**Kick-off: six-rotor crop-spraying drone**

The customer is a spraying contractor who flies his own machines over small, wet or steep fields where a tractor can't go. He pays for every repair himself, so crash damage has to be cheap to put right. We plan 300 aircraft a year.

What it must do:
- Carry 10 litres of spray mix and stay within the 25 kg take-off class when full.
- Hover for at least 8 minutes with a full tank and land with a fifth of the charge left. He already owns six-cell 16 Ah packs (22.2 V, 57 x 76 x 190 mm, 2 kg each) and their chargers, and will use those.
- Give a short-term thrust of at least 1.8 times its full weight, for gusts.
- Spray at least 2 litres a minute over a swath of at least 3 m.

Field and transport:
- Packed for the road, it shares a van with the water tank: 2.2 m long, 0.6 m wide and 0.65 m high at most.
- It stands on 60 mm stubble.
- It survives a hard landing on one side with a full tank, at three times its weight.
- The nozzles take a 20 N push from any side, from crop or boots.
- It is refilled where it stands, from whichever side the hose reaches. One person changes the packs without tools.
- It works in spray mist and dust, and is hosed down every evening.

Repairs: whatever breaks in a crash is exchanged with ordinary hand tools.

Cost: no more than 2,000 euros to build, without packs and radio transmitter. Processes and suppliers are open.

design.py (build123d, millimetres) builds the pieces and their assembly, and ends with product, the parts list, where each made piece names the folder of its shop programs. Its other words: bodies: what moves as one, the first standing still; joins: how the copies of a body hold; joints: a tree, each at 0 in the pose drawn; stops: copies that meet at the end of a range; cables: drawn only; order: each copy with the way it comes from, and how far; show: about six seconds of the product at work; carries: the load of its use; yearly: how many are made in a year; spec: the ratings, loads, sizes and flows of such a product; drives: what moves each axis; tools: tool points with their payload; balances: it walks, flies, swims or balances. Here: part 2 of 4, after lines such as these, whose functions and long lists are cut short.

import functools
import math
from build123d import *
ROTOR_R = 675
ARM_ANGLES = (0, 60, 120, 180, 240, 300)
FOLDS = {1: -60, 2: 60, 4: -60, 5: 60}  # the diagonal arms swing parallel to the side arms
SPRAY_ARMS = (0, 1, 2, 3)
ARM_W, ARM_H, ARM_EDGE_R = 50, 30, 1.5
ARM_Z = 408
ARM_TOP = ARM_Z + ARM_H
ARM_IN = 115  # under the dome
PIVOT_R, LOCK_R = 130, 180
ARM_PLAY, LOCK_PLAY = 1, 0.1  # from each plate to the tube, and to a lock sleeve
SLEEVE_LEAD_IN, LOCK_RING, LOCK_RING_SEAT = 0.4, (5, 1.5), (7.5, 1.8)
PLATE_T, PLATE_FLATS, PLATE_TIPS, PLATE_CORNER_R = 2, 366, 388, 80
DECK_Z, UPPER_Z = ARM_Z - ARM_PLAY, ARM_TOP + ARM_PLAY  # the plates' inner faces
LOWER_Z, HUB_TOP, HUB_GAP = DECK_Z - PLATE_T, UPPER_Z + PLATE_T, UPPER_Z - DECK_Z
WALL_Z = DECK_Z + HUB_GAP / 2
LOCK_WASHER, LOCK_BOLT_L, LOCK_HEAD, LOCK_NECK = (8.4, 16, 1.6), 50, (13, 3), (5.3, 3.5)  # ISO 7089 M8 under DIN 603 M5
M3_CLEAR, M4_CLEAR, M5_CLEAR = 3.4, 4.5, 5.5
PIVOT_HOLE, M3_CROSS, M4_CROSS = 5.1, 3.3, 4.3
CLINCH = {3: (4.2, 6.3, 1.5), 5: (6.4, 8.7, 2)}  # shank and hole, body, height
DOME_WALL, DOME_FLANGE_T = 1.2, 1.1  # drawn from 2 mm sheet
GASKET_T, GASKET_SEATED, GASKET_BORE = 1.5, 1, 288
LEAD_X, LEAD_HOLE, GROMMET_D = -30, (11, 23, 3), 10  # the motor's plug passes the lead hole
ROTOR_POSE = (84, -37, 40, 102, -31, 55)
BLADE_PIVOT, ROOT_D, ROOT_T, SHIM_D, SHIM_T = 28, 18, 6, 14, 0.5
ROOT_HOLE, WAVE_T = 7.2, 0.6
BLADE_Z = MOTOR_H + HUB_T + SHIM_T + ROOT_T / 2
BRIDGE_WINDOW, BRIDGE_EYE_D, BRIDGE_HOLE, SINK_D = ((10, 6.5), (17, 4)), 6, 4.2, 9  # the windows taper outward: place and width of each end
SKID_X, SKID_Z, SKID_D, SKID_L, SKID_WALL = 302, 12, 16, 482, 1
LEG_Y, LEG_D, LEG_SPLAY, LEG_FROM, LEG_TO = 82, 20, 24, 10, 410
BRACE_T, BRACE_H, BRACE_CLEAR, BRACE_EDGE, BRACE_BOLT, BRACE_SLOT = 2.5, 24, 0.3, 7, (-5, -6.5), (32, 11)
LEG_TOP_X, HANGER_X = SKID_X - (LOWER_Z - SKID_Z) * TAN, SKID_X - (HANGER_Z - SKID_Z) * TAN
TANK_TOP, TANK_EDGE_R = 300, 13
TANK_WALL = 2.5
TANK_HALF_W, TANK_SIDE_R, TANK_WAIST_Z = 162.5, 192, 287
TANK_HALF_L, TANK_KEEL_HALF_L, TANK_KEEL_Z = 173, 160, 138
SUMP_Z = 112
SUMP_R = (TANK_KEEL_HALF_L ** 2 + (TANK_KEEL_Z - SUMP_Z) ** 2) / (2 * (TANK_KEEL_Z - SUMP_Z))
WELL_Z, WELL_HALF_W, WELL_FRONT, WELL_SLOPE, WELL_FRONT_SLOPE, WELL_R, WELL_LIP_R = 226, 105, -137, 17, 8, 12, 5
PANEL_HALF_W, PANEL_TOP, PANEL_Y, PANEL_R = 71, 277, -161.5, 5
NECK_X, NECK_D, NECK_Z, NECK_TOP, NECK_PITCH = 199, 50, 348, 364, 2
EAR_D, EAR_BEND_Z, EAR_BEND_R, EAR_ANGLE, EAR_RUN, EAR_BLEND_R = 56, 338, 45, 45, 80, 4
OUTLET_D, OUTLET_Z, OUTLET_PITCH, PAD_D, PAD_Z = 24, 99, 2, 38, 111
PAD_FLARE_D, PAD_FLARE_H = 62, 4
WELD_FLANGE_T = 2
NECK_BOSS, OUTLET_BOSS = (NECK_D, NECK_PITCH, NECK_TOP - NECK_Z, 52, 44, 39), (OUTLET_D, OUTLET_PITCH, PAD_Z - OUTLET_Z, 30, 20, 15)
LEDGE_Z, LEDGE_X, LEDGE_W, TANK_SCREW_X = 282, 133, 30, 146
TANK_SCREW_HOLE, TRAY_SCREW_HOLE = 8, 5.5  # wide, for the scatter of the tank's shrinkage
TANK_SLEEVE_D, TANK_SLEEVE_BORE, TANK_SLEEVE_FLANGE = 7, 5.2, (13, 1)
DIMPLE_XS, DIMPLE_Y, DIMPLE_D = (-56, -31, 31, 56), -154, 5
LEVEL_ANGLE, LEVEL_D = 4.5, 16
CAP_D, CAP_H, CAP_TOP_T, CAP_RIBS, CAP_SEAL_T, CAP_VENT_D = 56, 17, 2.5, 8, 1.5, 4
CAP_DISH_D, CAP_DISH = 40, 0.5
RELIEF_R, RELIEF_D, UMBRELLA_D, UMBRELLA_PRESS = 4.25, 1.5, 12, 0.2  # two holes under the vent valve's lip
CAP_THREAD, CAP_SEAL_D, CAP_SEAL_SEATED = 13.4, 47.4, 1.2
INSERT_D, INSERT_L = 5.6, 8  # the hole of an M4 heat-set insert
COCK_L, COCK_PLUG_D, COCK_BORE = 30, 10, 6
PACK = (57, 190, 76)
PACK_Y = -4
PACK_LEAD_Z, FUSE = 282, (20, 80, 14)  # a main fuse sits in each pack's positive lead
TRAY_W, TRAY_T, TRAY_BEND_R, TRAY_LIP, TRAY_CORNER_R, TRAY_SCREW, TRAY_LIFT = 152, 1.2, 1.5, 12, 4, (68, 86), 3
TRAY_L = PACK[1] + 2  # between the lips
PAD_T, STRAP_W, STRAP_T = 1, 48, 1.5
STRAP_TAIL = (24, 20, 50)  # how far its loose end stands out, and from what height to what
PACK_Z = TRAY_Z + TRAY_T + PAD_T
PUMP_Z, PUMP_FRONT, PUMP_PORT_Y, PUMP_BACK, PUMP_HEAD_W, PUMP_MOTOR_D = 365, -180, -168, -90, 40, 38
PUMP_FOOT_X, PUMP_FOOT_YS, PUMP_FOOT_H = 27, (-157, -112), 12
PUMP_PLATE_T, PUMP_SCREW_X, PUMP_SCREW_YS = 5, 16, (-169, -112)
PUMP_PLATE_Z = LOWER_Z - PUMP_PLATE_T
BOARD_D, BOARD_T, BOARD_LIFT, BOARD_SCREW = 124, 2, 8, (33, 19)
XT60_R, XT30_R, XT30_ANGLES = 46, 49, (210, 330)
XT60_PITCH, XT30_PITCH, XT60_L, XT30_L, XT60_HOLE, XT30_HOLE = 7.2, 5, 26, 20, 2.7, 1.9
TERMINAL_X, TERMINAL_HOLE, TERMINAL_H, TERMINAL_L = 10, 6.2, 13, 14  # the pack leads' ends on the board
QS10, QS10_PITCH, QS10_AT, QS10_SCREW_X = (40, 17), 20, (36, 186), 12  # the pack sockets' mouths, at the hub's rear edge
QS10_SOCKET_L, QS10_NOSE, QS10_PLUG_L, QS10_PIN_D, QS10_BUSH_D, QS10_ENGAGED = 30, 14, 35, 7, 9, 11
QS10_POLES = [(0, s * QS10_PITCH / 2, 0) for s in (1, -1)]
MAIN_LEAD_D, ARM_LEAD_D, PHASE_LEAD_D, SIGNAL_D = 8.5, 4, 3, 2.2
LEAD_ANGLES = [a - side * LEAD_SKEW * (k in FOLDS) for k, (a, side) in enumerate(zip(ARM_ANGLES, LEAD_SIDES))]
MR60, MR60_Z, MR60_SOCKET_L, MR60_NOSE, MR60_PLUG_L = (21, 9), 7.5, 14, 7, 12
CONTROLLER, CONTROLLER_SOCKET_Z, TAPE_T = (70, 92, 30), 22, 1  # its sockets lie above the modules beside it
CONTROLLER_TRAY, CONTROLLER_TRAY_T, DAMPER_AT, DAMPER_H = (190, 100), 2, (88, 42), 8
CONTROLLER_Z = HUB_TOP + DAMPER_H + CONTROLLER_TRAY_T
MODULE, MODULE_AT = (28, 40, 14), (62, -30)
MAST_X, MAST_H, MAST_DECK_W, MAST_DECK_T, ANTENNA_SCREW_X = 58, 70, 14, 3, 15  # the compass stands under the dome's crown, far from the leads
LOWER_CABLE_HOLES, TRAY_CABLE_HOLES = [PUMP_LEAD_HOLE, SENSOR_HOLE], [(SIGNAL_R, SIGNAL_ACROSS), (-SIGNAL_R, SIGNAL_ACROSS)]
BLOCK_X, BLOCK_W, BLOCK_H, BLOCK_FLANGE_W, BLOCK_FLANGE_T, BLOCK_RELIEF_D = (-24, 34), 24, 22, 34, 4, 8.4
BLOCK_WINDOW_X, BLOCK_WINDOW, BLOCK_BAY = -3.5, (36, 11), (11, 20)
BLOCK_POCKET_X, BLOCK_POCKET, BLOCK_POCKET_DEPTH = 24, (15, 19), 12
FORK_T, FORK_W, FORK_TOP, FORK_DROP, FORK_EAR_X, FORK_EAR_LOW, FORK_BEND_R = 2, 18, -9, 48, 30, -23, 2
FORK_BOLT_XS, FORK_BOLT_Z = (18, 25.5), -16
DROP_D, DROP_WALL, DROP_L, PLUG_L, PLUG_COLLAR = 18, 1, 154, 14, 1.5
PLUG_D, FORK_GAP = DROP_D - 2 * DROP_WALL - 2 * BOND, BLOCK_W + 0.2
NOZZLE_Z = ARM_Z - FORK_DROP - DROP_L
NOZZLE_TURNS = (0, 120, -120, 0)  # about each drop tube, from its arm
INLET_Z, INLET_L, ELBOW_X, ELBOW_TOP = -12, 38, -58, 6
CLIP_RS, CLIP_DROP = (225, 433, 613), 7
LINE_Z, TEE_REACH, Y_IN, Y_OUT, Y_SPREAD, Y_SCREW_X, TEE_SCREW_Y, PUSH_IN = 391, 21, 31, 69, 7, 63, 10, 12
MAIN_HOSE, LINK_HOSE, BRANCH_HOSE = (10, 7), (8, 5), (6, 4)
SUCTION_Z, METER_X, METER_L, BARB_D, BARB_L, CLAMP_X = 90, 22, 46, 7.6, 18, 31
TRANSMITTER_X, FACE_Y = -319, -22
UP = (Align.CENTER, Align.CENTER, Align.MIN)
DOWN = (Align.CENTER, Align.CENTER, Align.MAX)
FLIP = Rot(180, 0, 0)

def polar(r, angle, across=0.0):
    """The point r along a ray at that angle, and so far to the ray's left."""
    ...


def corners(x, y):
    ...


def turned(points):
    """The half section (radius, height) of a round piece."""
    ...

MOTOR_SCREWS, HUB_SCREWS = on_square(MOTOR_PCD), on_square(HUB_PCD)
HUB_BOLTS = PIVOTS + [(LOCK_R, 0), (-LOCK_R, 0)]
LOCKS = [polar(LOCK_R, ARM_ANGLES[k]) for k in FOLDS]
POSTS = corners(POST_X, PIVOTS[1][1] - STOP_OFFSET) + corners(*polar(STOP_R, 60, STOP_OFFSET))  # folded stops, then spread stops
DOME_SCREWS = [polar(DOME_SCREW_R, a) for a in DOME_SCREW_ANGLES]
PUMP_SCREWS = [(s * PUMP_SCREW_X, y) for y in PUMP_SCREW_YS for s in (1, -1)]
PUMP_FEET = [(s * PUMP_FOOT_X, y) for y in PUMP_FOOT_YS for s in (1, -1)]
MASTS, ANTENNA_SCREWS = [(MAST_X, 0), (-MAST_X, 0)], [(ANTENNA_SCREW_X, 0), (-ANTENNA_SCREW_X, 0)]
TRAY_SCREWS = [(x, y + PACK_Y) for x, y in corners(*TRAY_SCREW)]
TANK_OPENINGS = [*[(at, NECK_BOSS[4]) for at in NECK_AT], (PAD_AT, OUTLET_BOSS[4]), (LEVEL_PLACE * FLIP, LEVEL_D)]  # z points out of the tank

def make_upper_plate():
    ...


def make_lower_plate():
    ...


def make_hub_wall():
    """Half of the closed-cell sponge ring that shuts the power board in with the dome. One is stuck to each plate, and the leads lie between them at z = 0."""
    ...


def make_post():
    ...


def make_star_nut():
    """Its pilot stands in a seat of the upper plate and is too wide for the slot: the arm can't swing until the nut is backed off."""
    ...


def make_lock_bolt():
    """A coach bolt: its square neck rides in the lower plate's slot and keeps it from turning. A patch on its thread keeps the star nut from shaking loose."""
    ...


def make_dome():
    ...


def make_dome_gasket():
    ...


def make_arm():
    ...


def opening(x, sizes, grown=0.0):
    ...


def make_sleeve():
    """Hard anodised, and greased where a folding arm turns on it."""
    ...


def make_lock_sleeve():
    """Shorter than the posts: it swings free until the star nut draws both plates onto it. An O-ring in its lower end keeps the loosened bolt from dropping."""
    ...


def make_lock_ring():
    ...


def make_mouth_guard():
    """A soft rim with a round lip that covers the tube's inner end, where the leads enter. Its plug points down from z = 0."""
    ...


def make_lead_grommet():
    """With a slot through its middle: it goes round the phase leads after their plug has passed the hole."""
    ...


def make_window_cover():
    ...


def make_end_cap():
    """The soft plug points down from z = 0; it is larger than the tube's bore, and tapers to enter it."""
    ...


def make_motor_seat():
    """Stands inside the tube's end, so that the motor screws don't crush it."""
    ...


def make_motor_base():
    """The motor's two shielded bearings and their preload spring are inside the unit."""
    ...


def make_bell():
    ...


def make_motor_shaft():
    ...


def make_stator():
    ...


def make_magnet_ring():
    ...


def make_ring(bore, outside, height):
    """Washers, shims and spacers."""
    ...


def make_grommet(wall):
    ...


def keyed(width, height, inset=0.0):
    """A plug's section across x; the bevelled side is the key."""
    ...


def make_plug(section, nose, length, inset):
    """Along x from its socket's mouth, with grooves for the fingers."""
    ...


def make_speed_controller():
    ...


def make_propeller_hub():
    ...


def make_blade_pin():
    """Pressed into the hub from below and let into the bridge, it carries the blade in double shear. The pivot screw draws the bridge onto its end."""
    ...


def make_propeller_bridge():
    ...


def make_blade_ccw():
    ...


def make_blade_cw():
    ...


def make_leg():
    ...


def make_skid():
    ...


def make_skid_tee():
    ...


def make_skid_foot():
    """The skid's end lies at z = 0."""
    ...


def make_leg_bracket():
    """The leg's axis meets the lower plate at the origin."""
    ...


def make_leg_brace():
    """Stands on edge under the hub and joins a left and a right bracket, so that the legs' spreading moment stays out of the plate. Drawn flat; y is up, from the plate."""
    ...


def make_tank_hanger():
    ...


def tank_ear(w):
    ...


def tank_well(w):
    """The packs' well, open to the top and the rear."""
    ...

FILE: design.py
def tank_recesses(w):
    """The front panel, and the four ledges that rest on the hangers. All run out downward."""
    with BuildPart(mode=Mode.PRIVATE) as panel:
        with Locations((0, PANEL_Y + w, PANEL_TOP + w)):
            Box(2 * (PANEL_HALF_W + w), 40, 200, align=(Align.CENTER, Align.MAX, Align.MAX))
        fillet([e for e in panel.edges() if e.center().Y > PANEL_Y - 30 and e.center().Z > 100], PANEL_R + w)
    with BuildPart(mode=Mode.PRIVATE) as ledge:
        with Locations((LEDGE_X - w, 0, LEDGE_Z + w)):
            Box(60, LEDGE_W + 6 + 2 * w, 150, align=(Align.MIN, Align.CENTER, Align.MAX))
        fillet([e for e in ledge.edges() if e.center().X < LEDGE_X + 40 and e.center().Z > 150], 4 + w)
    return [panel.part] + [Rot(0, 0, a) * Pos(0, y, 0) * ledge.part for a in (0, 180) for y in (LEG_Y, -LEG_Y)]


def insert_pocket(w):
    # takes one of the tray's inserts
    with BuildPart(mode=Mode.PRIVATE) as pocket:
        with Locations((0, 0, 2)):
            Cylinder(INSERT_D / 2 + w, INSERT_L + 4 + w, align=DOWN)
        if w:
            fillet(pocket.faces().sort_by(Axis.Z)[0].edges(), w)
    return pocket.part


@functools.cache
def tank_form(w=0.0):
    """The tank as a solid, w inside its skin."""
    lean = math.atan2(TANK_HALF_L - TANK_KEEL_HALF_L, TANK_TOP - TANK_KEEL_Z)
    with BuildPart(mode=Mode.PRIVATE) as form:
        with BuildSketch(Plane.YZ):
            with Locations((0, TANK_TOP - w)):
                Trapezoid(2 * (TANK_HALF_L - w * math.tan(lean) - w / math.cos(lean)), 200, 90 - math.degrees(lean), rotation=180, align=(Align.CENTER, Align.MIN))
            with Locations((0, SUMP_Z + SUMP_R)):
                Circle(SUMP_R - w, mode=Mode.INTERSECT)
        extrude(amount=TANK_HALF_W + 10, both=True)
        for s in (1, -1):
            with Locations((s * (TANK_HALF_W - TANK_SIDE_R), 0, TANK_WAIST_Z)):
                Cylinder(TANK_SIDE_R - w, 400, rotation=(90, 0, 90), mode=Mode.INTERSECT)
        fillet(form.edges(), TANK_EDGE_R - w)
        add(tank_well(w), mode=Mode.SUBTRACT)
        fillet(form.edges(Select.NEW), WELL_LIP_R - w)
        add(tank_recesses(w), mode=Mode.SUBTRACT)
        add([Rot(0, 0, a) * tank_ear(w) for a in (0, 180)])
        fillet(form.edges(Select.NEW), EAR_BLEND_R + w)
        with Locations((0, 0, PAD_Z + w)):  # flat pad for the outlet
            Cone(PAD_D / 2 - w / 6, PAD_FLARE_D / 2 - w / 6, PAD_FLARE_H, align=UP)
        with Locations(*[(x, y, LEDGE_Z - 1) for x, y in corners(TANK_SCREW_X, LEG_Y)]):  # moulded sleeves for the hanger screws
            Cylinder(TANK_SCREW_HOLE / 2 + w, 30, align=UP, mode=Mode.SUBTRACT)
        add([Pos(*p, WELL_Z) * insert_pocket(w) for p in TRAY_SCREWS], mode=Mode.SUBTRACT)
        with Locations(*[(x, DIMPLE_Y, TANK_TOP + 1) for x in DIMPLE_XS]):
            Sphere(DIMPLE_D / 2 + w, mode=Mode.SUBTRACT)
    return form.part


def make_tank():
    with BuildPart() as tank:
        add(tank_form())
        add(tank_form(TANK_WALL), mode=Mode.SUBTRACT)
        for place, d in TANK_OPENINGS:
            with Locations(place):
                Cylinder(d / 2, 4 * TANK_WALL, mode=Mode.SUBTRACT)
    return tank.part


def tank_sleeve_outside():
    """From the lower end up; z = 0 on the hanger."""
    r, (flange, t), top = TANK_SLEEVE_D / 2, TANK_SLEEVE_FLANGE, TANK_TOP - LEDGE_Z
    return [(r - 0.3, 0), (r, 0.3), (r, top), (flange / 2, top), (flange / 2, top + t)]


def make_tank_sleeve():
    """The tank screw clamps this on the hanger; the tank lies under its flange unsqueezed."""
    outside, bore = tank_sleeve_outside(), TANK_SLEEVE_BORE / 2
    with BuildPart() as sleeve:
        revolve(turned([*outside, (bore, outside[-1][1]), (bore, 0)]), Axis.Z)
    return sleeve.part


def boss_outside(d, pitch, height, flange, spigot, bore):
    """From the free end to the spigot's: thread, relief, flange. The tank's skin lies at z = 0."""
    root, relief = d / 2 - 0.65 * pitch, WELD_FLANGE_T + 1.5 * pitch
    return [(root, height), (d / 2, height - 0.65 * pitch), (d / 2, relief), (root, relief), (root, WELD_FLANGE_T), (flange / 2, WELD_FLANGE_T), (flange / 2, 0), (spigot / 2, 0), (spigot / 2, -TANK_WALL)]


def make_weld_boss(sizes):
    outside, bore = boss_outside(*sizes), sizes[-1] / 2
    with BuildPart() as boss:
        revolve(turned([*outside, (bore, outside[-1][1]), (bore, outside[0][1])]), Axis.Z)
    return boss.part


def boss_thread(sizes):
    outside = boss_outside(*sizes)
    return [thread(*sizes[:2], (0, 0, outside[0][1]), (0, 0, outside[2][1]), True)]


def make_filler_cap():
    """The rim lies at z = 0. Thread M50 x 2."""
    r = CAP_D / 2
    with BuildPart() as cap:
        Cone(r + 0.3, r, CAP_H, align=UP)
        fillet(cap.faces().sort_by(Axis.Z)[-1].edges(), 1.5)
        with PolarLocations(r, CAP_RIBS):
            Cone(1.8, 1.4, CAP_H - 1.6, align=UP)
        Cylinder(NECK_D / 2, CAP_THREAD, align=UP, mode=Mode.SUBTRACT)
        Cylinder(CAP_SEAL_D / 2, CAP_H - CAP_TOP_T, align=UP, mode=Mode.SUBTRACT)
        with Locations((0, 0, CAP_H)):
            Cone(CAP_DISH_D / 2 - CAP_DISH, CAP_DISH_D / 2, CAP_DISH, align=DOWN, mode=Mode.SUBTRACT)
        Hole(CAP_VENT_D / 2)
        with PolarLocations(RELIEF_R, 2):
            Hole(RELIEF_D / 2)
    return cap.part


def make_vent_valve():
    """Its duckbill lets air in as the tank empties; its umbrella lets air out as the tank warms, and no liquid when it tilts. The lip is drawn free; z = 0 on the cap."""
    r, wall = CAP_VENT_D / 2, CAP_TOP_T - CAP_DISH
    umbrella = [(1, 0.8), (r + 1.2, 0.8), (UMBRELLA_D / 2, 0.5 - UMBRELLA_PRESS), (UMBRELLA_D / 2, -UMBRELLA_PRESS), (r + 1.2, 0.3)]
    with BuildPart() as valve:
        revolve(turned([*umbrella, (r + 1.2, 0), (r, 0), (r, -wall), (r + 0.5, -wall), (r - 0.2, -wall - 1.5), (0.9, -wall - 6), (0.25, -wall - 6), (1, -wall - 1.5)]), Axis.Z)
    return valve.part


def make_cap_seal():
    with BuildPart() as seal:
        Cylinder(CAP_SEAL_D / 2, CAP_SEAL_T, align=UP)
        Hole(NECK_BOSS[-1] / 2)
    return seal.part


def make_outlet():
    """Screws onto the outlet boss; its strainer stands up into the sump. One port feeds the flow meter, the other the drain cock. z counts from the boss's end."""
    # the stainless gauze over the strainer's windows isn't drawn
    r, low = OUTLET_D / 2, SUCTION_Z - OUTLET_Z
    with BuildPart() as outlet:
        revolve(turned([(0, low - 8), (8, low - 8), (8, -3), (r + 3, -3), (r + 3, 10), (r, 10), (r, 0), (7, 0), (7, 34), (0, 34)]), Axis.Z)
        with Locations(*[Pos(0, 0, low) * Rot(0, a, 0) for a in (90, -90)]):
            Cylinder(7.9, METER_X, align=UP)
            Cylinder(3.5, METER_X, align=UP, mode=Mode.SUBTRACT)
            with Locations((0, 0, METER_X)):
                Cylinder(6, 8, align=DOWN, mode=Mode.SUBTRACT)
        with Locations((0, 0, low - 4)):
            Cylinder(5.5, 32 - low + 4, align=UP, mode=Mode.SUBTRACT)
        with Locations((0, 0, 23)):
            with PolarLocations(6, 8):
                Box(4, 2, 16, mode=Mode.SUBTRACT)
    return outlet.part


def make_drain_cock():
    """Screws into the outlet and points along x; its plug turns about y."""
    with BuildPart() as cock:
        revolve(Rot(0, 90, 0) * turned([(0, -8), (6, -8), (6, 0), (7.5, 0), (7.5, COCK_L - 6), (5, COCK_L - 6), (5, COCK_L), (0, COCK_L)]), Axis.X)
        with Locations(Pos(COCK_L / 2, 0, 0) * Rot(90, 0, 0)):
            Cylinder(7.9, 18)
            Hole(COCK_PLUG_D / 2 + 0.03)
        with Locations(Rot(0, 90, 0)):
            Hole(COCK_BORE / 2)
    return cock.part


def make_drain_cock_plug():
    """Drawn shut, with its wing across the pipe."""
    with BuildPart() as plug:
        Cylinder(COCK_PLUG_D / 2, 18, rotation=(90, 0, 0))
        with Locations((0, 10, 0), (0, -10, 0)):
            Cylinder(6.5, 2, rotation=(90, 0, 0))
        with Locations((0, -16, 0)):
            Box(3, 10, 18)
        Hole(COCK_BORE / 2)
    return plug.part


def make_flow_meter():
    with BuildPart() as meter:
        with Locations(Rot(0, 90, 0)):
            add(barbed_pipe())
        with Locations((METER_L / 2, 0, -9)):
            Cylinder(16, 21, align=UP)
        with Locations(Rot(0, 90, 0)):
            Hole(2.5)
    return meter.part


def barbed_pipe():
    r = BARB_D / 2
    with BuildPart(mode=Mode.PRIVATE) as pipe:
        revolve(turned([(0, -8), (6, -8), (6, 0), (7.5, 0), (7.5, METER_L), (r, METER_L), (r, METER_L + BARB_L - 2), (r - 0.5, METER_L + BARB_L), (0, METER_L + BARB_L)]), Axis.Z)
    return pipe.part


def make_level_switch():
    """Pushed in from outside on its rubber bung, which is drawn at its free size: it is squeezed by an eighth, and its barb opens inside."""
    r = LEVEL_D / 2
    with BuildPart() as switch:
        revolve(turned([(0, -12), (5, -12), (5, -4), (r + 3, -4), (r + 3, -0.2), (r + 0.6, -0.2), (r + 0.6, TANK_WALL + 0.2), (r + 1.2, TANK_WALL + 0.4), (r - 0.5, 6), (3, 6),
                        (3, 9), (r - 0.5, 9), (r - 0.5, 24), (3, 24), (3, 30), (0, 30)]), Axis.Z)
    return switch.part


# ================================================================ packs
def tray_openings():
    with BuildSketch() as openings:
        with Locations(*corners(*TRAY_SCREW)):
            Circle(TRAY_SCREW_HOLE / 2)
        with Locations(*[(s * (PACK[0] + 1.5), -PACK_Y) for s in (1, -1)]):
            SlotCenterToCenter(STRAP_W, 5, rotation=90)
        with Locations(*corners(PACK[0] / 2 - 1, 57)):
            RectangleRounded(42, 52, 6)
        with GridLocations(PACK[0] - 2, 0, 2, 1):
            RectangleRounded(30, 42, 6)
    return openings.sketch


def make_battery_tray():
    """Its lips stop the packs fore and aft; the strap holds them down between the lips."""
    with BuildPart() as tray:
        with BuildSketch(Plane.YZ):
            RectangleRounded(TRAY_L + 2 * TRAY_T, 3 * TRAY_LIP, TRAY_BEND_R + TRAY_T, align=(Align.CENTER, Align.MIN))
            with Locations((0, TRAY_T)):
                RectangleRounded(TRAY_L, 3 * TRAY_LIP, TRAY_BEND_R, align=(Align.CENTER, Align.MIN), mode=Mode.SUBTRACT)
            Rectangle(2 * TRAY_L, 2 * TRAY_LIP, mode=Mode.INTERSECT)
        extrude(amount=TRAY_W / 2, both=True)
        fillet(tray.edges().filter_by(Axis.Y).group_by(Axis.Z)[-1], TRAY_CORNER_R)
        extrude(tray_openings(), TRAY_T, mode=Mode.SUBTRACT)
    return tray.part


def make_battery_pad():
    with BuildPart() as pad:
        with BuildSketch():
            RectangleRounded(2 * PACK[0] - 6, PACK[1] - 6, 5)
        extrude(amount=PAD_T)
    return pad.part


def make_pack():
    with BuildPart() as pack:
        Box(*PACK, align=UP)
        fillet(pack.edges().filter_by(Axis.Y), 4)
        for s in (1, -1):
            with BuildSketch(Plane.XZ.offset(s * PACK[1] / 2)):
                with Locations((0, PACK[2] / 2)):
                    RectangleRounded(PACK[0] - 13, PACK[2] - 16, 13)
            extrude(amount=-s, mode=Mode.SUBTRACT)
    return pack.part


def make_pack_end():
    """The foam guard in each end of a pack."""
    with BuildPart() as guard:
        with BuildSketch(Plane.XZ):
            RectangleRounded(PACK[0] - 13, PACK[2] - 16, 13)
        extrude(amount=0.5, both=True)
    return guard.part


def make_main_fuse():
    """A strip fuse bolted between two cable lugs, under a shrunk sleeve. The pack's end lies at y = 0."""
    with BuildPart() as fuse:
        Box(*FUSE, align=(Align.CENTER, Align.MIN, Align.CENTER))
        fillet(fuse.edges().filter_by(Axis.Y), 4)
    return fuse.part


def make_strap():
    high, (out, low, tip) = TRAY_T + PAD_T + PACK[2], STRAP_TAIL
    with BuildPart() as strap:
        with BuildSketch(Plane.XZ):
            with Locations((0, high / 2)):
                RectangleRounded(2 * (PACK[0] + STRAP_T), high + 2 * STRAP_T, 3)
                RectangleRounded(2 * PACK[0], high, 1, mode=Mode.SUBTRACT)
            with BuildLine():  # its loose end curls up on the left
                outer = TangentArc((-PACK[0] - STRAP_T, low), (-PACK[0] - out, tip), tangent=(-1, 0))
                inner = TangentArc((-PACK[0] - STRAP_T, low + STRAP_T), (STRAP_T - PACK[0] - out, tip), tangent=(-1, 0))
                Line(outer @ 0, inner @ 0)
                Line(outer @ 1, inner @ 1)
            make_face()
        extrude(amount=STRAP_W / 2, both=True)
    return strap.part


# ================================================================ pump and spray gear
def make_pump_plate():
    with BuildPart() as plate:
        with BuildSketch():
            with Locations((0, sum(PUMP_SCREW_YS) / 2)):
                RectangleRounded(2 * PUMP_FOOT_X + 16, PUMP_SCREW_YS[1] - PUMP_SCREW_YS[0] + 16, 6)
                RectangleRounded(2 * PUMP_FOOT_X - 16, PUMP_SCREW_YS[1] - PUMP_SCREW_YS[0] - 16, 6, mode=Mode.SUBTRACT)
        extrude(amount=PUMP_PLATE_T)
        with Locations(*PUMP_SCREWS):
            Hole(3 / 2)
        with Locations(*PUMP_FEET):
            Hole(4 / 2)
    return plate.part


def make_pump():
    """Diaphragm pump, hung by four rubber feet. z counts from its shaft."""
    top, half, barb = PUMP_PLATE_Z - PUMP_Z, PUMP_HEAD_W / 2, BARB_D / 2
    with BuildPart() as pump:
        with Locations((0, PUMP_FRONT, -16)):
            Box(PUMP_HEAD_W, 40, top + 16 - 5, align=(Align.CENTER, Align.MIN, Align.MIN))
        fillet(pump.edges().filter_by(Axis.Y), 3)
        with Locations(Pos(0, PUMP_FRONT, 0) * Rot(90, 0, 0)):
            Cone(15.8, 15, 5, align=UP)
            with Locations((0, 0, 5)):
                Cylinder(13, 0.8, align=DOWN, mode=Mode.SUBTRACT)
            with Locations((17.6, 0), (-17.6, 0), (0, top - 9)):
                Cylinder(1.7, 1.5, align=UP)
        with Locations(Pos(0, PUMP_BACK, 0) * Rot(90, 0, 0)):
            Cylinder(PUMP_MOTOR_D / 2, PUMP_BACK - PUMP_FRONT - 40, align=UP)
        with Locations((0, sum(PUMP_FOOT_YS) / 2, top - 5)):
            Box(2 * PUMP_FOOT_X, PUMP_FOOT_YS[1] - PUMP_FOOT_YS[0] + 12, 3, align=DOWN)
        with Locations((0, PUMP_FOOT_YS[1], 0)):
            Box(16, 12, top - 6, align=UP)
        with Locations(*[(x, y, top) for x, y in PUMP_FEET]):
            Cylinder(9, PUMP_FOOT_H, align=DOWN)
            Hole(M4_CLEAR / 2, PUMP_FOOT_H)
        with Locations(Pos(0, PUMP_PORT_Y, 0) * Rot(0, 90, 0)):
            Cylinder(5.5, 2 * (half + 4))
            Cylinder(barb, 2 * (half + 4 + BARB_L))
            Hole(2.5)
        with Locations(Pos(0, PUMP_BACK, 0) * Rot(90, 0, 0)):  # room for the armature and the eccentric
            Cylinder(2.53, 68, align=UP, mode=Mode.SUBTRACT)
            with Locations((0, 0, 5)):
                Cylinder(12, 38, align=UP, mode=Mode.SUBTRACT)
            with Locations((0, 0, 54)):
                Cylinder(11, 10, align=UP, mode=Mode.SUBTRACT)
    return pump.part


def make_pump_rotor():
    with BuildPart() as rotor:
        Cylinder(2.5, 67.8, align=UP)
        with Locations((0, 0, 5.2)):
            Cylinder(11.5, 37.6, align=UP)
        with Locations((1.5, 0, 55)):
            Cylinder(8, 8, align=UP)
    return rotor.part


def bent(points, radius):
    """A run through the corner points, bent at each by that radius, or by as much as fits: (point, direction) at its ends and at both ends of each bend."""
    p = [Vector(q) for q in points]
    ways = [(b - a).normalized() for a, b in zip(p, p[1:])]
    reach = [0, *(radius * math.tan(math.radians(u.get_angle(v)) / 2) for u, v in zip(ways, ways[1:])), 0]
    fit = [min(1, ((b - a).length - 1) / max(r + s, 0.01)) for a, b, r, s in zip(p, p[1:], reach, reach[1:])]
    run = [(p[0], ways[0])]
    for k in range(1, len(p) - 1):
        back = reach[k] * min(fit[k - 1], fit[k])
        run += [(p[k] - ways[k - 1] * back, ways[k - 1]), (p[k] + ways[k] * back, ways[k])]
    return run + [(p[-1], ways[-1])]


def hose_run(points, radius):
    """It runs straight over its barb or into its fitting at both ends."""
    p = [Vector(q) for q in points]
    first, last = (a + (b - a).normalized() * BARB_L for a, b in ((p[0], p[1]), (p[-1], p[-2])))
    run = bent([first, *p[1:-1], last], radius)
    return [(p[0], run[0][1]), *run[1:-1], (p[-1], run[-1][1])]


def hose(run, size):
    with BuildPart() as tube:
        with BuildLine() as path:
            for k, ((start, heading), (end, _)) in enumerate(zip(run, run[1:])):
                if k % 2:
                    TangentArc(start, end, tangent=heading)
                else:
                    Line(start, end)
        with BuildSketch(Plane(run[0][0], z_dir=run[0][1])):
            Circle(size[0] / 2)
            Circle(size[1] / 2, mode=Mode.SUBTRACT)
        sweep(path=path.wire())
    return tube.part


def suction_run():
    start, port = METER_X + METER_L, PUMP_HEAD_W / 2 + 4
    return hose_run([(start, 0, SUCTION_Z), (start + 56, 0, SUCTION_Z), (146, -90, 170), (187, -131, 230), (180, -148, 290), (132, -163, 337), (port + 54, PUMP_PORT_Y, PUMP_Z),
                     (port, PUMP_PORT_Y, PUMP_Z)], 110)


def make_suction_hose():
    return hose(suction_run(), MAIN_HOSE)


def make_hose_tie():
    r = MAIN_HOSE[0] / 2
    with BuildPart() as tie:
        Cylinder(r + 1, 3)
        with Locations((r + 2, 0, 0)):
            Box(4, 4, 4.5)
        Hole(r)
    return tie.part


def make_pressure_hose():
    port = -PUMP_HEAD_W / 2 - 4
    return hose(hose_run([(port, PUMP_PORT_Y, PUMP_Z), (port - 50, PUMP_PORT_Y, PUMP_Z), (-140, -140, 383), (-200, -36, 389), (-100, -46, LINE_Z), (0, -60, LINE_Z),
                          (0, PUSH_IN - TEE_REACH, LINE_Z)], 60), MAIN_HOSE)


def make_hose_clamp():
    r = MAIN_HOSE[0] / 2
    with BuildPart() as clamp:
        Cylinder(r + 0.8, 8)
        with Locations((r + 2.6, 0, 0)):
            Box(5, 9, 7)
            with Locations(Pos(0, -4.5, 0) * Rot(90, 0, 0)):
                Cylinder(2.4, 3.5, align=UP)
        Hole(r - 0.02)
    return clamp.part


def push_socket(length, hose_d, bore):
    """One branch of a push-fit fitting along z: its outside, and the room in it."""
    r = hose_d / 2
    with BuildPart(mode=Mode.PRIVATE) as outside:
        revolve(turned([(0, 0), (r + 1.6, 0), (r + 1.6, length - PUSH_IN - 2), (r + 3, length - PUSH_IN), (r + 3, length - 3), (r + 1.5, length - 3),
                        (r + 1.5, length - 1.5), (r + 2.7, length - 1.5), (r + 2.7, length), (0, length)]), Axis.Z)
    with BuildPart(mode=Mode.PRIVATE) as room:
        revolve(turned([(0, -bore / 2), (bore / 2, -bore / 2), (bore / 2, length - PUSH_IN), (r, length - PUSH_IN), (r, length), (0, length)]), Axis.Z)
    return outside.part, room.part


def make_hose_tee():
    branches = [(Rot(90, 0, 0), push_socket(TEE_REACH, *MAIN_HOSE)), *[(Rot(0, a, 0), push_socket(TEE_REACH, *LINK_HOSE)) for a in (90, -90)]]
    with BuildPart() as tee:
        Box(14, 15, 14)
        add([place * outside for place, (outside, _) in branches])
        with Locations((0, TEE_SCREW_Y, -7.5)):
            Cylinder(4, LOWER_Z - LINE_Z + 7.5, align=UP)
            Hole(M3_CLEAR / 2)
        add([place * room for place, (_, room) in branches], mode=Mode.SUBTRACT)
    return tee.part


def make_hose_y():
    middle = (Y_IN + Y_OUT) / 2
    branches = [(Pos(middle, 0, 0) * Rot(0, -90, 0), push_socket(middle - Y_IN, *LINK_HOSE)),
                *[(Pos(middle, y, 0) * Rot(0, 90, 0), push_socket(Y_OUT - middle, *BRANCH_HOSE)) for y in (Y_SPREAD, -Y_SPREAD)]]
    with BuildPart() as piece:
        with Locations((middle, 0, 0)):
            Box(9, 2 * Y_SPREAD + 11, 12)
        add([place * outside for place, (outside, _) in branches])
        with Locations((Y_SCREW_X - 1, 0, -7.5)):
            Box(9, 7, LOWER_Z - LINE_Z + 7.5, align=UP)
        with Locations((Y_SCREW_X, 0, 0)):
            Hole(M3_CLEAR / 2)
        add([place * room for place, (_, room) in branches], mode=Mode.SUBTRACT)
        with Locations((middle, 0, 0)):
            Box(4.4, 2 * Y_SPREAD + 4.4, 5.4, mode=Mode.SUBTRACT)
    return piece.part


def make_hose_clip():
    with BuildPart() as clip:
        Box(14, 16, 1.5, align=DOWN)
        with BuildSketch(Plane.YZ):
            with Locations((0, -CLIP_DROP + 2)):
                SlotCenterToCenter(4, 10, rotation=90)
        extrude(amount=5, both=True)
        Box(20, 20, 5, align=UP, mode=Mode.SUBTRACT)
        with Locations(Pos(0, 0, -CLIP_DROP) * Rot(0, 90, 0)):
            Hole(BRANCH_HOSE[0] / 2 + 0.2)
    return clip.part


def block_window():
    with BuildSketch() as window:
        with Locations((BLOCK_WINDOW_X, 0)):
            RectangleRounded(*BLOCK_WINDOW, 4.5)
    return window.sketch


def block_bay():
    """Widens the window between the screws."""
    with BuildSketch() as bay:
        RectangleRounded(*BLOCK_BAY, 4.5)
    return bay.sketch


def make_drop_block():
    """Hangs under the motor on the motor's own screws; z counts from the arm's underside."""
    with BuildPart() as block:
        with BuildSketch():
            with Locations((sum(BLOCK_X) / 2, 0)):
                RectangleRounded(BLOCK_X[1] - BLOCK_X[0], BLOCK_FLANGE_W, 4)
        extrude(amount=-BLOCK_FLANGE_T)
        with BuildSketch(Plane.XY.offset(-BLOCK_FLANGE_T)):
            with Locations((sum(BLOCK_X) / 2, 0)):
                RectangleRounded(BLOCK_X[1] - BLOCK_X[0], BLOCK_W, 3)
            with Locations(*MOTOR_SCREWS):
                Circle(BLOCK_RELIEF_D / 2, mode=Mode.SUBTRACT)
        extrude(amount=BLOCK_FLANGE_T - BLOCK_H)
        with Locations(*MOTOR_SCREWS):
            Hole(M4_CLEAR / 2)
        for outline, depth in ((block_window(), BLOCK_H), (block_bay(), BLOCK_H), (opening(BLOCK_POCKET_X, (*BLOCK_POCKET, 4.5)), BLOCK_POCKET_DEPTH)):
            extrude(outline, depth, dir=(0, 0, -1), mode=Mode.SUBTRACT)
        with Locations(*[Pos(x, 0, FORK_BOLT_Z) * Rot(90, 0, 0) for x in FORK_BOLT_XS]):
            Hole(M3_CROSS / 2)
    return block.part


def make_drop_fork():
    with BuildPart() as fork:
        with BuildSketch(Plane.YZ):
            with Locations((0, -FORK_DROP)):
                RectangleRounded(FORK_GAP + 2 * FORK_T, 2 * FORK_DROP, FORK_BEND_R + FORK_T, align=(Align.CENTER, Align.MIN))
            with Locations((0, FORK_T - FORK_DROP)):
                RectangleRounded(FORK_GAP, 2 * FORK_DROP, FORK_BEND_R, align=(Align.CENTER, Align.MIN), mode=Mode.SUBTRACT)
        extrude(amount=FORK_EAR_X + 1, both=True)
        with BuildSketch(Plane.XZ) as cheek:
            Polygon((-FORK_W / 2, -FORK_DROP - 1), (FORK_W / 2, -FORK_DROP - 1), (FORK_W / 2, FORK_EAR_LOW), (FORK_EAR_X, FORK_EAR_LOW), (FORK_EAR_X, FORK_TOP), (-FORK_W / 2, FORK_TOP), align=None)
            fillet([v for v in cheek.vertices() if v.Y > -FORK_DROP], 2)
            with Locations(*[(x, FORK_BOLT_Z) for x in FORK_BOLT_XS]):
                Circle(M3_CLEAR / 2, mode=Mode.SUBTRACT)
        extrude(amount=FORK_GAP, both=True, mode=Mode.INTERSECT)
        Hole(M5_CLEAR / 2)
    return fork.part


def make_drop_plug():
    """Bonded into the top of a drop tube, which stops on its collar at z = 0."""
    r = PLUG_D / 2
    with BuildPart() as plug:
        revolve(turned([(2.5, PLUG_COLLAR), (DROP_D / 2, PLUG_COLLAR), (DROP_D / 2, 0), (r, 0), (r, 0.5 - PLUG_L), (r - 0.5, -PLUG_L), (2.5, -PLUG_L)]), Axis.Z)
    return plug.part


def make_drop_tube():
    with BuildPart() as tube:
        Cylinder(DROP_D / 2, DROP_L - PLUG_COLLAR, align=UP)
        Hole(DROP_D / 2 - DROP_WALL)
    return tube.part


def make_nozzle_body():
    """Anti-drip body: spigot for the drop tube, side inlet toward -x, slanted diaphragm valve, bayonet outlet."""
    # the strainer behind the tip, which comes out with the cap, isn't drawn
    valve = Pos(0, 0, -22) * Rot(0, -120, 0)
    with BuildPart() as body:
        revolve(turned([(0, 16), (7.4, 16), (PLUG_D / 2, 15), (PLUG_D / 2, 0), (9.5, 0), (9.5, -44), (11, -46), (11, -52), (9.5, -53), (9.5, -68), (0, -68)]), Axis.Z)
        with BuildSketch():
            RectangleRounded(27, 27, 3)
        extrude(amount=-3.5)
        with Locations(Pos(19, 0, INLET_Z) * Rot(0, -90, 0)):
            Cylinder(7, 19 + INLET_L, align=UP)
        with Locations(valve):
            Cylinder(8.5, 28, align=UP)
            with Locations((0, 0, 27)):
                Cylinder(15, 14, align=UP)
                with PolarLocations(15, 6, 30):
                    Box(4, 3, 14, align=UP)
            with Locations((0, 0, 41)):
                Cone(14, 9, 5, align=UP)
                Cone(8.6, 7.5, 13, align=UP)
            Cylinder(2.5, 32, align=UP, mode=Mode.SUBTRACT)
        with Locations(Pos(-INLET_L, 0, INLET_Z) * Rot(0, 90, 0)):
            Cylinder(5, 8, align=UP, mode=Mode.SUBTRACT)
            Cylinder(2.5, INLET_L, align=UP, mode=Mode.SUBTRACT)
        with Locations((0, 0, INLET_Z + 3.5)):
            Cylinder(3, 70, align=DOWN, mode=Mode.SUBTRACT)
    return body.part


def make_nozzle_cap():
    with BuildPart() as cap:
        revolve(turned([(9.5, -58), (15.5, -58), (15.5, -66), (13, -74), (9, -80), (5, -80), (5, -70), (7.5, -70), (7.5, -68), (9.5, -68)]), Axis.Z)
        with BuildSketch(Plane.YZ):
            Polygon((14, -60), (21, -62), (21, -78), (10, -78), align=None)
            mirror(about=Plane.YZ)
        extrude(amount=1.5, both=True)
        with Locations((0, 0, -66)):
            with PolarLocations(15, 6):
                Box(2.4, 2, 8, align=UP)
    return cap.part


def make_nozzle_tip():
    with BuildPart() as tip:
        revolve(turned([(2.5, -68), (7.5, -68), (7.5, -70), (5, -70), (5, -83), (3.5, -86), (0.6, -86), (0.6, -83), (2.5, -81)]), Axis.Z)
        with Locations((0, 0, -86)):
            Box(12, 1.6, 1.6, rotation=(45, 0, 0), mode=Mode.SUBTRACT)
    return tip.part


def make_nozzle_elbow():
    outside, room = push_socket(ELBOW_TOP - INLET_Z, *BRANCH_HOSE)
    with BuildPart() as elbow:
        with Locations((ELBOW_X, 0, INLET_Z)):
            add(outside)
            Cylinder(7, 12)
        with Locations(Pos(-INLET_L, 0, INLET_Z) * Rot(0, 90, 0)):
            Cylinder(5, 8, align=UP)
            Cylinder(5.4, -ELBOW_X - INLET_L, align=DOWN)
        with BuildSketch(Plane.YZ.offset(-INLET_L)):
            with Locations((0, INLET_Z)):
                RegularPolygon(8, 6)
        extrude(amount=-8)
        add(Pos(ELBOW_X, 0, INLET_Z) * room, mode=Mode.SUBTRACT)
        with Locations(Pos(ELBOW_X, 0, INLET_Z) * Rot(0, 90, 0)):
            Cylinder(1.9, 30, align=UP, mode=Mode.SUBTRACT)
    return elbow.part


# ================================================================ electrics
def make_power_board():
    with BuildPart() as board:
        Cylinder(BOARD_D / 2, BOARD_T, align=UP)
        with Locations(*corners(*BOARD_SCREW)):
            Hole(3.2 / 2)
        for r, angles, pitch, d in ((XT60_R, LEAD_ANGLES, XT60_PITCH, XT60_HOLE), (XT30_R, XT30_ANGLES, XT30_PITCH, XT30_HOLE)):
            with Locations(*[polar(r, a, s * pitch / 2) for a in angles for s in (1, -1)]):
                Hole(d / 2)
        with Locations((TERMINAL_X, 0), (-TERMINAL_X, 0)):
            Hole(TERMINAL_HOLE / 2)
    return board.part


def make_lead_terminal():
    """Crimped on a pack lead and soldered into the board; the lead leaves toward +y."""
    with BuildPart() as terminal:
        Cylinder(TERMINAL_HOLE / 2 - 0.1, BOARD_T + 1, align=DOWN)
        Box(11, 5, TERMINAL_H, align=UP)
        with Locations(Pos(0, -2.5, TERMINAL_H) * Rot(-90, 0, 0)):
            Cylinder(MAIN_LEAD_D / 2, TERMINAL_L + 2.5, align=UP)
    return terminal.part


def make_pack_socket():
    """Its mouth lies at x = 0; its foot is screwed to the lower plate."""
    drop = WALL_Z - DECK_Z
    with BuildPart() as socket:
        extrude(keyed(*QS10), QS10_SOCKET_L, dir=(-1, 0, 0))
        with Locations((-QS10_SOCKET_L / 2, 0, -drop)):
            Box(12, 2 * QS10_SCREW_X + 8, drop, align=UP)
            with GridLocations(0, 2 * QS10_SCREW_X, 1, 2):
                Hole(3 / 2, 7.5)
        extrude(keyed(*QS10, 1.5), QS10_NOSE, dir=(-1, 0, 0), mode=Mode.SUBTRACT)
        with Locations(*[Pos(*p) * Rot(0, 90, 0) for p in QS10_POLES]):
            Hole(QS10_PIN_D / 2)
    return socket.part


def make_socket_pin():
    """From the socket's back, where its lead is soldered on, into the plug's bush."""
    with BuildPart() as pin:
        Cylinder(QS10_PIN_D / 2, QS10_SOCKET_L - QS10_NOSE + QS10_ENGAGED, align=UP)
        chamfer(pin.faces().sort_by(Axis.Z)[-1].edges(), 1)
    return pin.part


def make_pack_plug():
    with BuildPart() as plug:
        add(make_plug(QS10, QS10_NOSE, QS10_PLUG_L, 1.5))
        with Locations(*[Pos(*p) * Rot(0, 90, 0) for p in QS10_POLES]):
            Hole(QS10_BUSH_D / 2)
    return plug.part


def make_plug_bush():
    with BuildPart() as bush:
        Cylinder(QS10_BUSH_D / 2, QS10_NOSE + QS10_PLUG_L, align=UP)
        Hole(QS10_PIN_D / 2, QS10_ENGAGED + 1)
    return bush.part


def make_plug_pair(width, height, length, pitch, hole):
    """A keyed plug in its socket, along x from the socket's pins; the bevelled side is the key."""
    with BuildPart() as pair:
        with BuildSketch(Plane.YZ.offset(-3)) as section:
            Rectangle(width, height, align=(Align.CENTER, Align.MIN))
            chamfer(section.vertices().group_by(Axis.X)[0], height / 3)
        extrude(amount=length + 3)
        with Locations((length - 7, 0, height)):
            with GridLocations(2.5, 0, 3, 1):
                Box(1, width / 2, 0.5, align=DOWN, mode=Mode.SUBTRACT)
        with GridLocations(0, pitch, 1, 2):
            Cylinder(hole / 2 - 0.1, BOARD_T + 1, align=DOWN)
    return pair.part

def make_controller_tray():
    with BuildPart() as tray:
        with BuildSketch():
            RectangleRounded(*CONTROLLER_TRAY, 8)
            RectangleRounded(40, 56, 8, mode=Mode.SUBTRACT)
            with Locations(*TRAY_CABLE_HOLES):
                Circle(GROMMET_D / 2, mode=Mode.SUBTRACT)
            with Locations((MODULE_AT[0], -MODULE_AT[1]), (-MODULE_AT[0], -MODULE_AT[1])):
                RectangleRounded(30, 22, 6, mode=Mode.SUBTRACT)
            with Locations(*corners(*DAMPER_AT), *MASTS):
                Circle(M3_CLEAR / 2, mode=Mode.SUBTRACT)
        extrude(amount=CONTROLLER_TRAY_T)
    return tray.part


def make_antenna_deck():
    with BuildPart() as deck:
        with BuildSketch():
            SlotCenterToCenter(2 * MAST_X, MAST_DECK_W)
        extrude(amount=MAST_DECK_T)
        with Locations(*MASTS, *ANTENNA_SCREWS):
            Hole(M3_CLEAR / 2)
    return deck.part


def make_mast():
    with BuildPart() as mast:
        with BuildSketch():
            RegularPolygon(5.5 / 2, 6, major_radius=False)
        extrude(amount=MAST_H)
        with Locations((0, 0, 0), (0, 0, MAST_H)):
            Hole(3 / 2, 8)
    return mast.part


def make_damper():
    with BuildPart() as damper:
        Cylinder(4, DAMPER_H, align=UP)
        with Locations((0, 0, DAMPER_H / 2)):
            Torus(5.5, 2.2, mode=Mode.SUBTRACT)
        for end in (FLIP, Pos(0, 0, DAMPER_H)):
            with Locations(end):
                Hole(3 / 2, 3.5)
    return damper.part


def make_flight_controller():
    x, y, z = CONTROLLER
    with BuildPart() as case:
        Box(x, y, z, align=UP)
        fillet(case.edges().filter_by(Axis.Z), 3)
        chamfer(case.faces().sort_by(Axis.Z)[-1].edges(), 1)
        with Locations(*[(u, v, z) for u, v in corners(x / 2 - 6, y / 2 - 6)]):  # the lid's screws
            Hole(2.5, 1)
        for s in (1, -1):  # rows of keyed sockets
            with Locations((s * x / 2, 0, CONTROLLER_SOCKET_Z)):
                Box(4, y - 16, 9, mode=Mode.SUBTRACT)
            with Locations((0, s * y / 2, CONTROLLER_SOCKET_Z)):
                Box(x - 10, 4, 9, mode=Mode.SUBTRACT)
    return case.part


def make_module():
    with BuildPart() as case:
        Box(*MODULE, align=UP)
        fillet(case.edges().filter_by(Axis.Z), 3)
        chamfer(case.faces().sort_by(Axis.Z)[-1].edges(), 1)
    return case.part


def make_receiver():
    with BuildPart() as receiver:
        Box(44, 24, 10, align=UP)
        fillet(receiver.edges().filter_by(Axis.Z), 2)
        with Locations(Pos(0, 6, 5) * Rot(0, 90, 0)):  # the two aerials
            Cylinder(1, 190)
    return receiver.part


def make_satellite_antenna():
    with BuildPart() as puck:
        Cylinder(25, 14, align=UP)
        fillet(puck.faces().sort_by(Axis.Z)[-1].edges(), 6)
        with Locations(*ANTENNA_SCREWS):  # two screws keep the compass facing forward
            Hole(3 / 2, 6)
    return puck.part


# ================================================================ transmitter (x from its middle, z from its foot, y from its face)
GIMBAL_X, GIMBAL_Z, GIMBAL_D = 54.5, 113, 55
SCREEN, SCREEN_Z = (128, 50), 36
SWITCH_PANEL = [(34, 153), (86, 151), (86, 157), (72, 167), (34, 171)]
FACE = Plane.XZ


def make_transmitter_case():
    with BuildPart() as case:
        with BuildSketch(FACE) as outline:
            half = [(84, 0), (94, 60), (99, 135), (95, 166), (72, 176), (33, 180)]
            Polygon(*half, *[(-x, z) for x, z in reversed(half)], align=None)
            fillet([v for v in outline.vertices() if v.Y < 1 or 160 < v.Y < 170], 14)
        extrude(amount=-48)
        fillet(case.faces().filter_by(Axis.Y).edges(), 6)
        with BuildSketch(FACE.offset(4)) as head:
            Polygon((-32, 184), (-32, 152), (-14, 134), (-12, 84), (-24, 78), (-24, 68), (24, 68), (24, 78), (12, 84), (14, 134), (32, 152), (32, 184), align=None)
            fillet([v for v in head.vertices() if v.Y > 140], 8)
        extrude(amount=-42)
        with Locations(*[Pos(s * GIMBAL_X, 0, GIMBAL_Z) * Rot(90, 0, 0) for s in (1, -1)]):
            Cone(35, 32, 3.5, align=UP)
            Cylinder(GIMBAL_D / 2, 24, mode=Mode.SUBTRACT)
        with Locations(Pos(0, -4, 151) * Rot(90, 0, 0)):  # loudspeaker
            Cone(13, 11, 2, align=UP)
            with PolarLocations(6, 8):
                Box(4.5, 1.6, 5, mode=Mode.SUBTRACT)
        with Locations(Pos(0, -4, 117) * Rot(90, 0, 0)):  # eye for the neck strap
            Cone(9, 5, 6, align=UP)
        with Locations(*[Pos(s * x, 0, z) * Rot(90, 0, 0) for s in (1, -1) for x, z in ((83, 143), (28, 140), (82, 84), (28, 84))]):
            Cylinder(2.6, 8, mode=Mode.SUBTRACT)
        with Locations(*[Pos(s * 97, 22, 142) * Rot(0, 90, 0) for s in (1, -1)]):  # side sliders
            Cylinder(11, 9)
    return case.part


def make_transmitter_gimbal():
    with BuildPart() as gimbal:
        Cylinder(GIMBAL_D / 2, 12, align=DOWN)
        with Locations((0, 0, 0)):
            Box(36, 26, 8, mode=Mode.SUBTRACT)
        with Locations(Pos(0, 0, -6) * Rot(0, 90, 0)):
            Cylinder(5.5, 36)
        with Locations((0, 0, -2)):
            Cylinder(2, 14, align=UP)
    return gimbal.part


def make_transmitter_stick():
    with BuildPart() as stick:
        Cylinder(4.5, 14, align=UP)
        chamfer(stick.edges().filter_by(GeomType.CIRCLE), 1)
    return stick.part


def make_transmitter_bezel():
    with BuildPart() as bezel:
        with BuildSketch():
            RectangleRounded(*SCREEN, 5)
            with Locations((0, 1)):
                Rectangle(106, 32, mode=Mode.SUBTRACT)
        extrude(amount=1.5)
    return bezel.part


def make_transmitter_screen():
    with BuildPart() as screen:
        with Locations((0, 1)):
            Box(106, 32, 1, align=UP)
    return screen.part


def make_transmitter_panel():
    with BuildPart() as panel:
        with BuildSketch() as outline:
            Polygon(*SWITCH_PANEL, align=None)
            fillet(outline.vertices(), 2)
        extrude(amount=0.5, both=True)
    return panel.part


def make_transmitter_key(length, width):
    with BuildPart() as key:
        with BuildSketch():
            SlotOverall(length, width)
        extrude(amount=3)
    return key.part


def make_transmitter_toggle():
    with BuildPart() as toggle:
        revolve(turned([(0, 0), (5, 0), (5, 2.5), (3, 2.5), (3, 5), (1.3, 5), (2.2, 18), (0, 19)]), Axis.Z)
    return toggle.part


def make_transmitter_aerial():
    with BuildPart() as aerial:
        revolve(turned([(0, 0), (10, 0), (9, 7), (5, 9), (5, 23), (0, 24)]), Axis.Z)
        with Locations(Pos(0, 0, 18) * Rot(0, 95, 0)):
            Cone(4.6, 3.4, 84, align=UP)
    return aerial.part


def make_transmitter_handle():
    with BuildPart() as handle:
        with BuildLine(Plane.XZ) as path:
            FilletPolyline((-46, 0), (-46, 36), (46, 36), (46, 0), radius=8)
        with BuildSketch():
            with Locations((-46, 0)):
                Circle(2.5)
        sweep(path=path.wire())
        Box(104, 5.4, 8, align=UP)
    return handle.part


# ================================================================ standard parts
CAP_HEADS = {3: (5.5, 3, 2.5), 4: (7, 4, 3), 5: (8.5, 5, 4)}
BUTTON_HEADS = {3: (5.7, 1.65, 2), 4: (7.6, 2.2, 2.5), 5: (9.5, 2.75, 3)}
LOCK_NUTS = {3: (5.5, 2.4, 4), 4: (7, 3.2, 5)}


def make_screw(kind, d, length):
    with BuildPart() as screw:
        if kind == "ISO4762":
            head, top, key = CAP_HEADS[d]
            outline = [(head / 2, 0), (head / 2, 0.9 * top), (0.45 * head, top)]
        elif kind == "ISO7380":
            head, top, key = BUTTON_HEADS[d]
            outline = [(head / 2, 0), (head / 2, 0.15 * top), (0.42 * head, 0.55 * top), (0.25 * head, top)]
        else:
            top, key = 0, 2.5
            outline = [(SINK_D / 2 - 0.02, 0)]
        neck = (d / 2, 0) if top else (d / 2, d / 2 - SINK_D / 2 + 0.02)
        revolve(turned([(0, -length), (0.4 * d, -length), (d / 2, 0.12 * d - length), neck, *outline, (0, top)]), Axis.Z)
        with BuildSketch(Plane.XY.offset(top)):
            RegularPolygon(key / 2, 6, major_radius=False)
        extrude(amount=-0.35 * d, mode=Mode.SUBTRACT)
    return screw.part


def make_lock_nut(d):
    flats, body, height = LOCK_NUTS[d]
    with BuildPart() as nut:
        with BuildSketch():
            RegularPolygon(flats / 2, 6, major_radius=False)
        extrude(amount=body)
        Cylinder(0.47 * flats, height, align=UP)
        Hole(d / 2)
    return nut.part


def make_insert():
    """Drawn at its hole's size; its knurl, 6.3 across, melts into the wall."""
    with BuildPart() as insert:
        Cylinder(INSERT_D / 2, INSERT_L, align=DOWN)
        Hole(4 / 2)
    return insert.part


def make_clinch_nut(d):
    shank, body, height = CLINCH[d]
    with BuildPart() as nut:
        Cylinder(body / 2, height, align=UP)
        Cylinder(shank / 2, 0.9, align=DOWN)
        Hole(d / 2)
    return nut.part


# ================================================================ where things stand
ARM_AT = [Rot(0, 0, a) * Pos(0, 0, ARM_Z) for a in ARM_ANGLES]
MOTOR_AT = [at * Pos(ROTOR_R, 0, ARM_H) for at in ARM_AT]
ROTOR_AT = [Pos(*polar(ROTOR_R, a), ARM_TOP) * Rot(0, 0, pose) for a, pose in zip(ARM_ANGLES, ROTOR_POSE)]
BLADE_AT = [[at * Rot(0, 0, a) * Pos(BLADE_PIVOT, 0, BLADE_Z) for a in (0, 180)] for at in ROTOR_AT]
DROP_AT = [ARM_AT[k] * Pos(ROTOR_R, 0, 0) for k in SPRAY_ARMS]
NOZZLE_AT = [at * Pos(0, 0, NOZZLE_Z - ARM_Z) * Rot(0, 0, turn) for at, turn in zip(DROP_AT, NOZZLE_TURNS)]
SIDES = [Rot(0, 0, 0), Rot(0, 0, 180)]
CORNER_AT = [side * Pos(0, y, 0) for side in SIDES for y in (LEG_Y, -LEG_Y)]
SKID_AT = [side * Pos(SKID_X, 0, SKID_Z) * Rot(0, -LEG_SPLAY, 0) for side in SIDES]
LEG_AT = [at * Pos(SKID_X, 0, SKID_Z) * Rot(0, -LEG_SPLAY, 0) for at in CORNER_AT]
LEG_OUT = [Rot(-90, 0, 0), Rot(90, 0, 0)] * 2  # away from the other leg of that side
BRACE_AT = [at * Pos(LEG_TOP_X + BRACE_BOLT[0], 0, LOWER_Z + BRACE_BOLT[1]) * out for at, out in zip(CORNER_AT, LEG_OUT)]
PLATE_GROMMETS = [(*p, z) for z, holes in ((DECK_Z, LOWER_CABLE_HOLES), (CONTROLLER_Z, TRAY_CABLE_HOLES)) for p in holes]
SOCKET_AT = [Pos(s * QS10_AT[0], QS10_AT[1], WALL_Z) * Rot(0, 0, 90) for s in (1, -1)]
COCK_AT = Pos(-METER_X, 0, SUCTION_Z) * Rot(0, 0, 180)
CAP_AT = [side * Pos(NECK_X, 0, NECK_TOP + CAP_SEAL_SEATED + CAP_TOP_T - CAP_H) for side in SIDES]
TIE_POINT, TIE_WAY = suction_run()[9]
DOME_Z = HUB_TOP + GASKET_SEATED
PACK_AT = [Pos(s * PACK[0] / 2, PACK_Y, PACK_Z) for s in (1, -1)]
RECEIVER_AT = Pos(0, CONTROLLER[1] / 2 - 14, CONTROLLER_Z + TAPE_T + CONTROLLER[2] + TAPE_T)
STOP_SWITCH_AT = Pos(16, -14, RECEIVER_AT.position.Z)
TRANSMITTER_AT = Pos(TRANSMITTER_X, FACE_Y, ARM_TOP)
TO_FRONT, TO_RIGHT = Rot(90, 0, 0), Rot(0, 90, 0)


def on_face(x, z, out=0.0):
    """A place on the transmitter's face."""
    return TRANSMITTER_AT * Pos(x, -out, z) * TO_FRONT


def make_tape(length, width):
    with BuildPart() as tape:
        Box(length, width, TAPE_T, align=UP)
    return tape.part


if __name__ == "__main__":
    arm, sleeve, end_cap, seat, post, star_nut = make_arm(), make_sleeve(), make_end_cap(), make_motor_seat(), make_post(), make_star_nut()
    base, bell, shaft, stator, magnet_ring = make_motor_base(), make_bell(), make_motor_shaft(), make_stator(), make_magnet_ring()
    lock_sleeve, lock_bolt, lock_washer, guard, hub_wall = make_lock_sleeve(), make_lock_bolt(), make_ring(*LOCK_WASHER), make_mouth_guard(), make_hub_wall()
    grommet, plate_grommet, window_cover, speed_controller = make_lead_grommet(), make_grommet(PLATE_T), make_window_cover(), make_speed_controller()
    blade_pin, shim, wave_washer = make_blade_pin(), make_ring(ROOT_HOLE, SHIM_D, SHIM_T), make_ring(ROOT_HOLE, SHIM_D - 1, WAVE_T)
    brace, tank_sleeve, vent_valve, mast, lock_ring = make_leg_brace(), make_tank_sleeve(), make_vent_valve(), make_mast(), make_lock_ring()
    hub, bridge, blade_ccw, blade_cw = make_propeller_hub(), make_propeller_bridge(), make_blade_ccw(), make_blade_cw()
    leg, skid, tee, foot, bracket, hanger = make_leg(), make_skid(), make_skid_tee(), make_skid_foot(), make_leg_bracket(), make_tank_hanger()
    cap, cap_seal, insert, tray_spacer, pack, pack_end = make_filler_cap(), make_cap_seal(), make_insert(), make_ring(M4_CLEAR, 10, TRAY_LIFT), make_pack(), make_pack_end()
    block, fork, drop_plug, drop_tube, clip, hose_clamp, hose_y = make_drop_block(), make_drop_fork(), make_drop_plug(), make_drop_tube(), make_hose_clip(), make_hose_clamp(), make_hose_y()
    nozzle_body, nozzle_cap, nozzle_tip, elbow = make_nozzle_body(), make_nozzle_cap(), make_nozzle_tip(), make_nozzle_elbow()
    neck, link_hose = make_weld_boss(NECK_BOSS), make_ring(LINK_HOSE[1], LINK_HOSE[0], Y_IN - TEE_REACH + 2 * PUSH_IN)
    xt60, xt30 = make_plug_pair(16, 8, XT60_L, XT60_PITCH, XT60_HOLE), make_plug_pair(10, 5, XT30_L, XT30_PITCH, XT30_HOLE)
    motor_plug, pack_plug, main_fuse = make_plug(MR60, MR60_NOSE, MR60_PLUG_L, 1), make_pack_plug(), make_main_fuse()
    pack_socket, socket_pin, plug_bush, terminal = make_pack_socket(), make_socket_pin(), make_plug_bush(), make_lead_terminal()
    board_spacer, damper, module, module_tape = make_ring(3.2, 6, BOARD_LIFT), make_damper(), make_module(), make_tape(MODULE[0] - 4, MODULE[1] - 4)
    gimbal, stick, panel, toggle = make_transmitter_gimbal(), make_transmitter_stick(), make_transmitter_panel(), make_transmitter_toggle()
    key, trim = make_transmitter_key(10, 6), make_transmitter_key(24, 6)
    nut_m3, nut_m4, washer_m4, clinch_m3, clinch_m5 = make_lock_nut(3), make_lock_nut(4), make_ring(4.3, 9, 0.8), make_clinch_nut(3), make_clinch_nut(5)
    screw = functools.cache(make_screw)
    blade_places = [at for pair in BLADE_AT for at in pair]

    assembly = Compound(children=[
        Pos(0, 0, LOWER_Z) * make_lower_plate(),  # Lower plate-1
        Pos(0, 0, UPPER_Z) * make_upper_plate(),  # Upper plate-1
        *[Pos(*p, DECK_Z) * post for p in POSTS],  # Post
        *[Pos(*p, LOWER_Z) * FLIP * screw("ISO7380", 3, 8) for p in POSTS],  # Lower post screw
        *[Pos(*p, HUB_TOP) * screw("ISO4762", 3, 8) for p in POSTS],  # Upper post screw
        *[Pos(0, 0, WALL_Z) * Rot(0, a, 0) * hub_wall for a in (180, 0)],  # Hub wall
        *[Pos(*p, HUB_TOP) * screw("ISO4762", 5, 40) for p in HUB_BOLTS],  # Arm bolt
        *[Pos(*p, LOWER_Z) * FLIP * clinch_m5 for p in HUB_BOLTS],  # Arm nut
        *[Rot(0, 0, ARM_ANGLES[k]) * Pos(LOCK_R, 0, LOWER_Z - LOCK_WASHER[2]) * FLIP * lock_bolt for k in FOLDS],  # Lock bolt
        *[Pos(*p, LOWER_Z - LOCK_WASHER[2]) * lock_washer for p in LOCKS],  # Lock washer
        *[Pos(*p, HUB_TOP) * Rot(0, 0, 90) * star_nut for p in LOCKS],  # Star nut
        *[Pos(*p) * plate_grommet for p in PLATE_GROMMETS],  # Plate grommet
        Pos(0, 0, HUB_TOP) * make_dome_gasket(),  # Dome gasket-1
        Pos(0, 0, DOME_Z) * make_dome(),  # Dome-1
        *[Pos(*p, UPPER_Z) * FLIP * clinch_m3 for p in DOME_SCREWS],  # Dome nut
        *[Pos(*p, DOME_Z + DOME_FLANGE_T) * screw("ISO7380", 3, 8) for p in DOME_SCREWS],  # Dome screw

        *[at * arm for at in ARM_AT[:4]],  # Black arm
        *[at * arm for at in ARM_AT[4:]],  # Red arm
        *[Pos(*p, ARM_Z) * sleeve for p in HUB_BOLTS],  # Sleeve
        *[Pos(*p, ARM_Z) * lock_sleeve for p in LOCKS],  # Lock sleeve
        *[Pos(*p, DECK_Z + LOCK_PLAY + LOCK_RING_SEAT[1] / 2) * lock_ring for p in LOCKS],  # Lock ring
        *[at * Pos(ARM_IN, 0, ARM_H / 2) * Rot(0, -90, 0) * guard for at in ARM_AT],  # Mouth guard
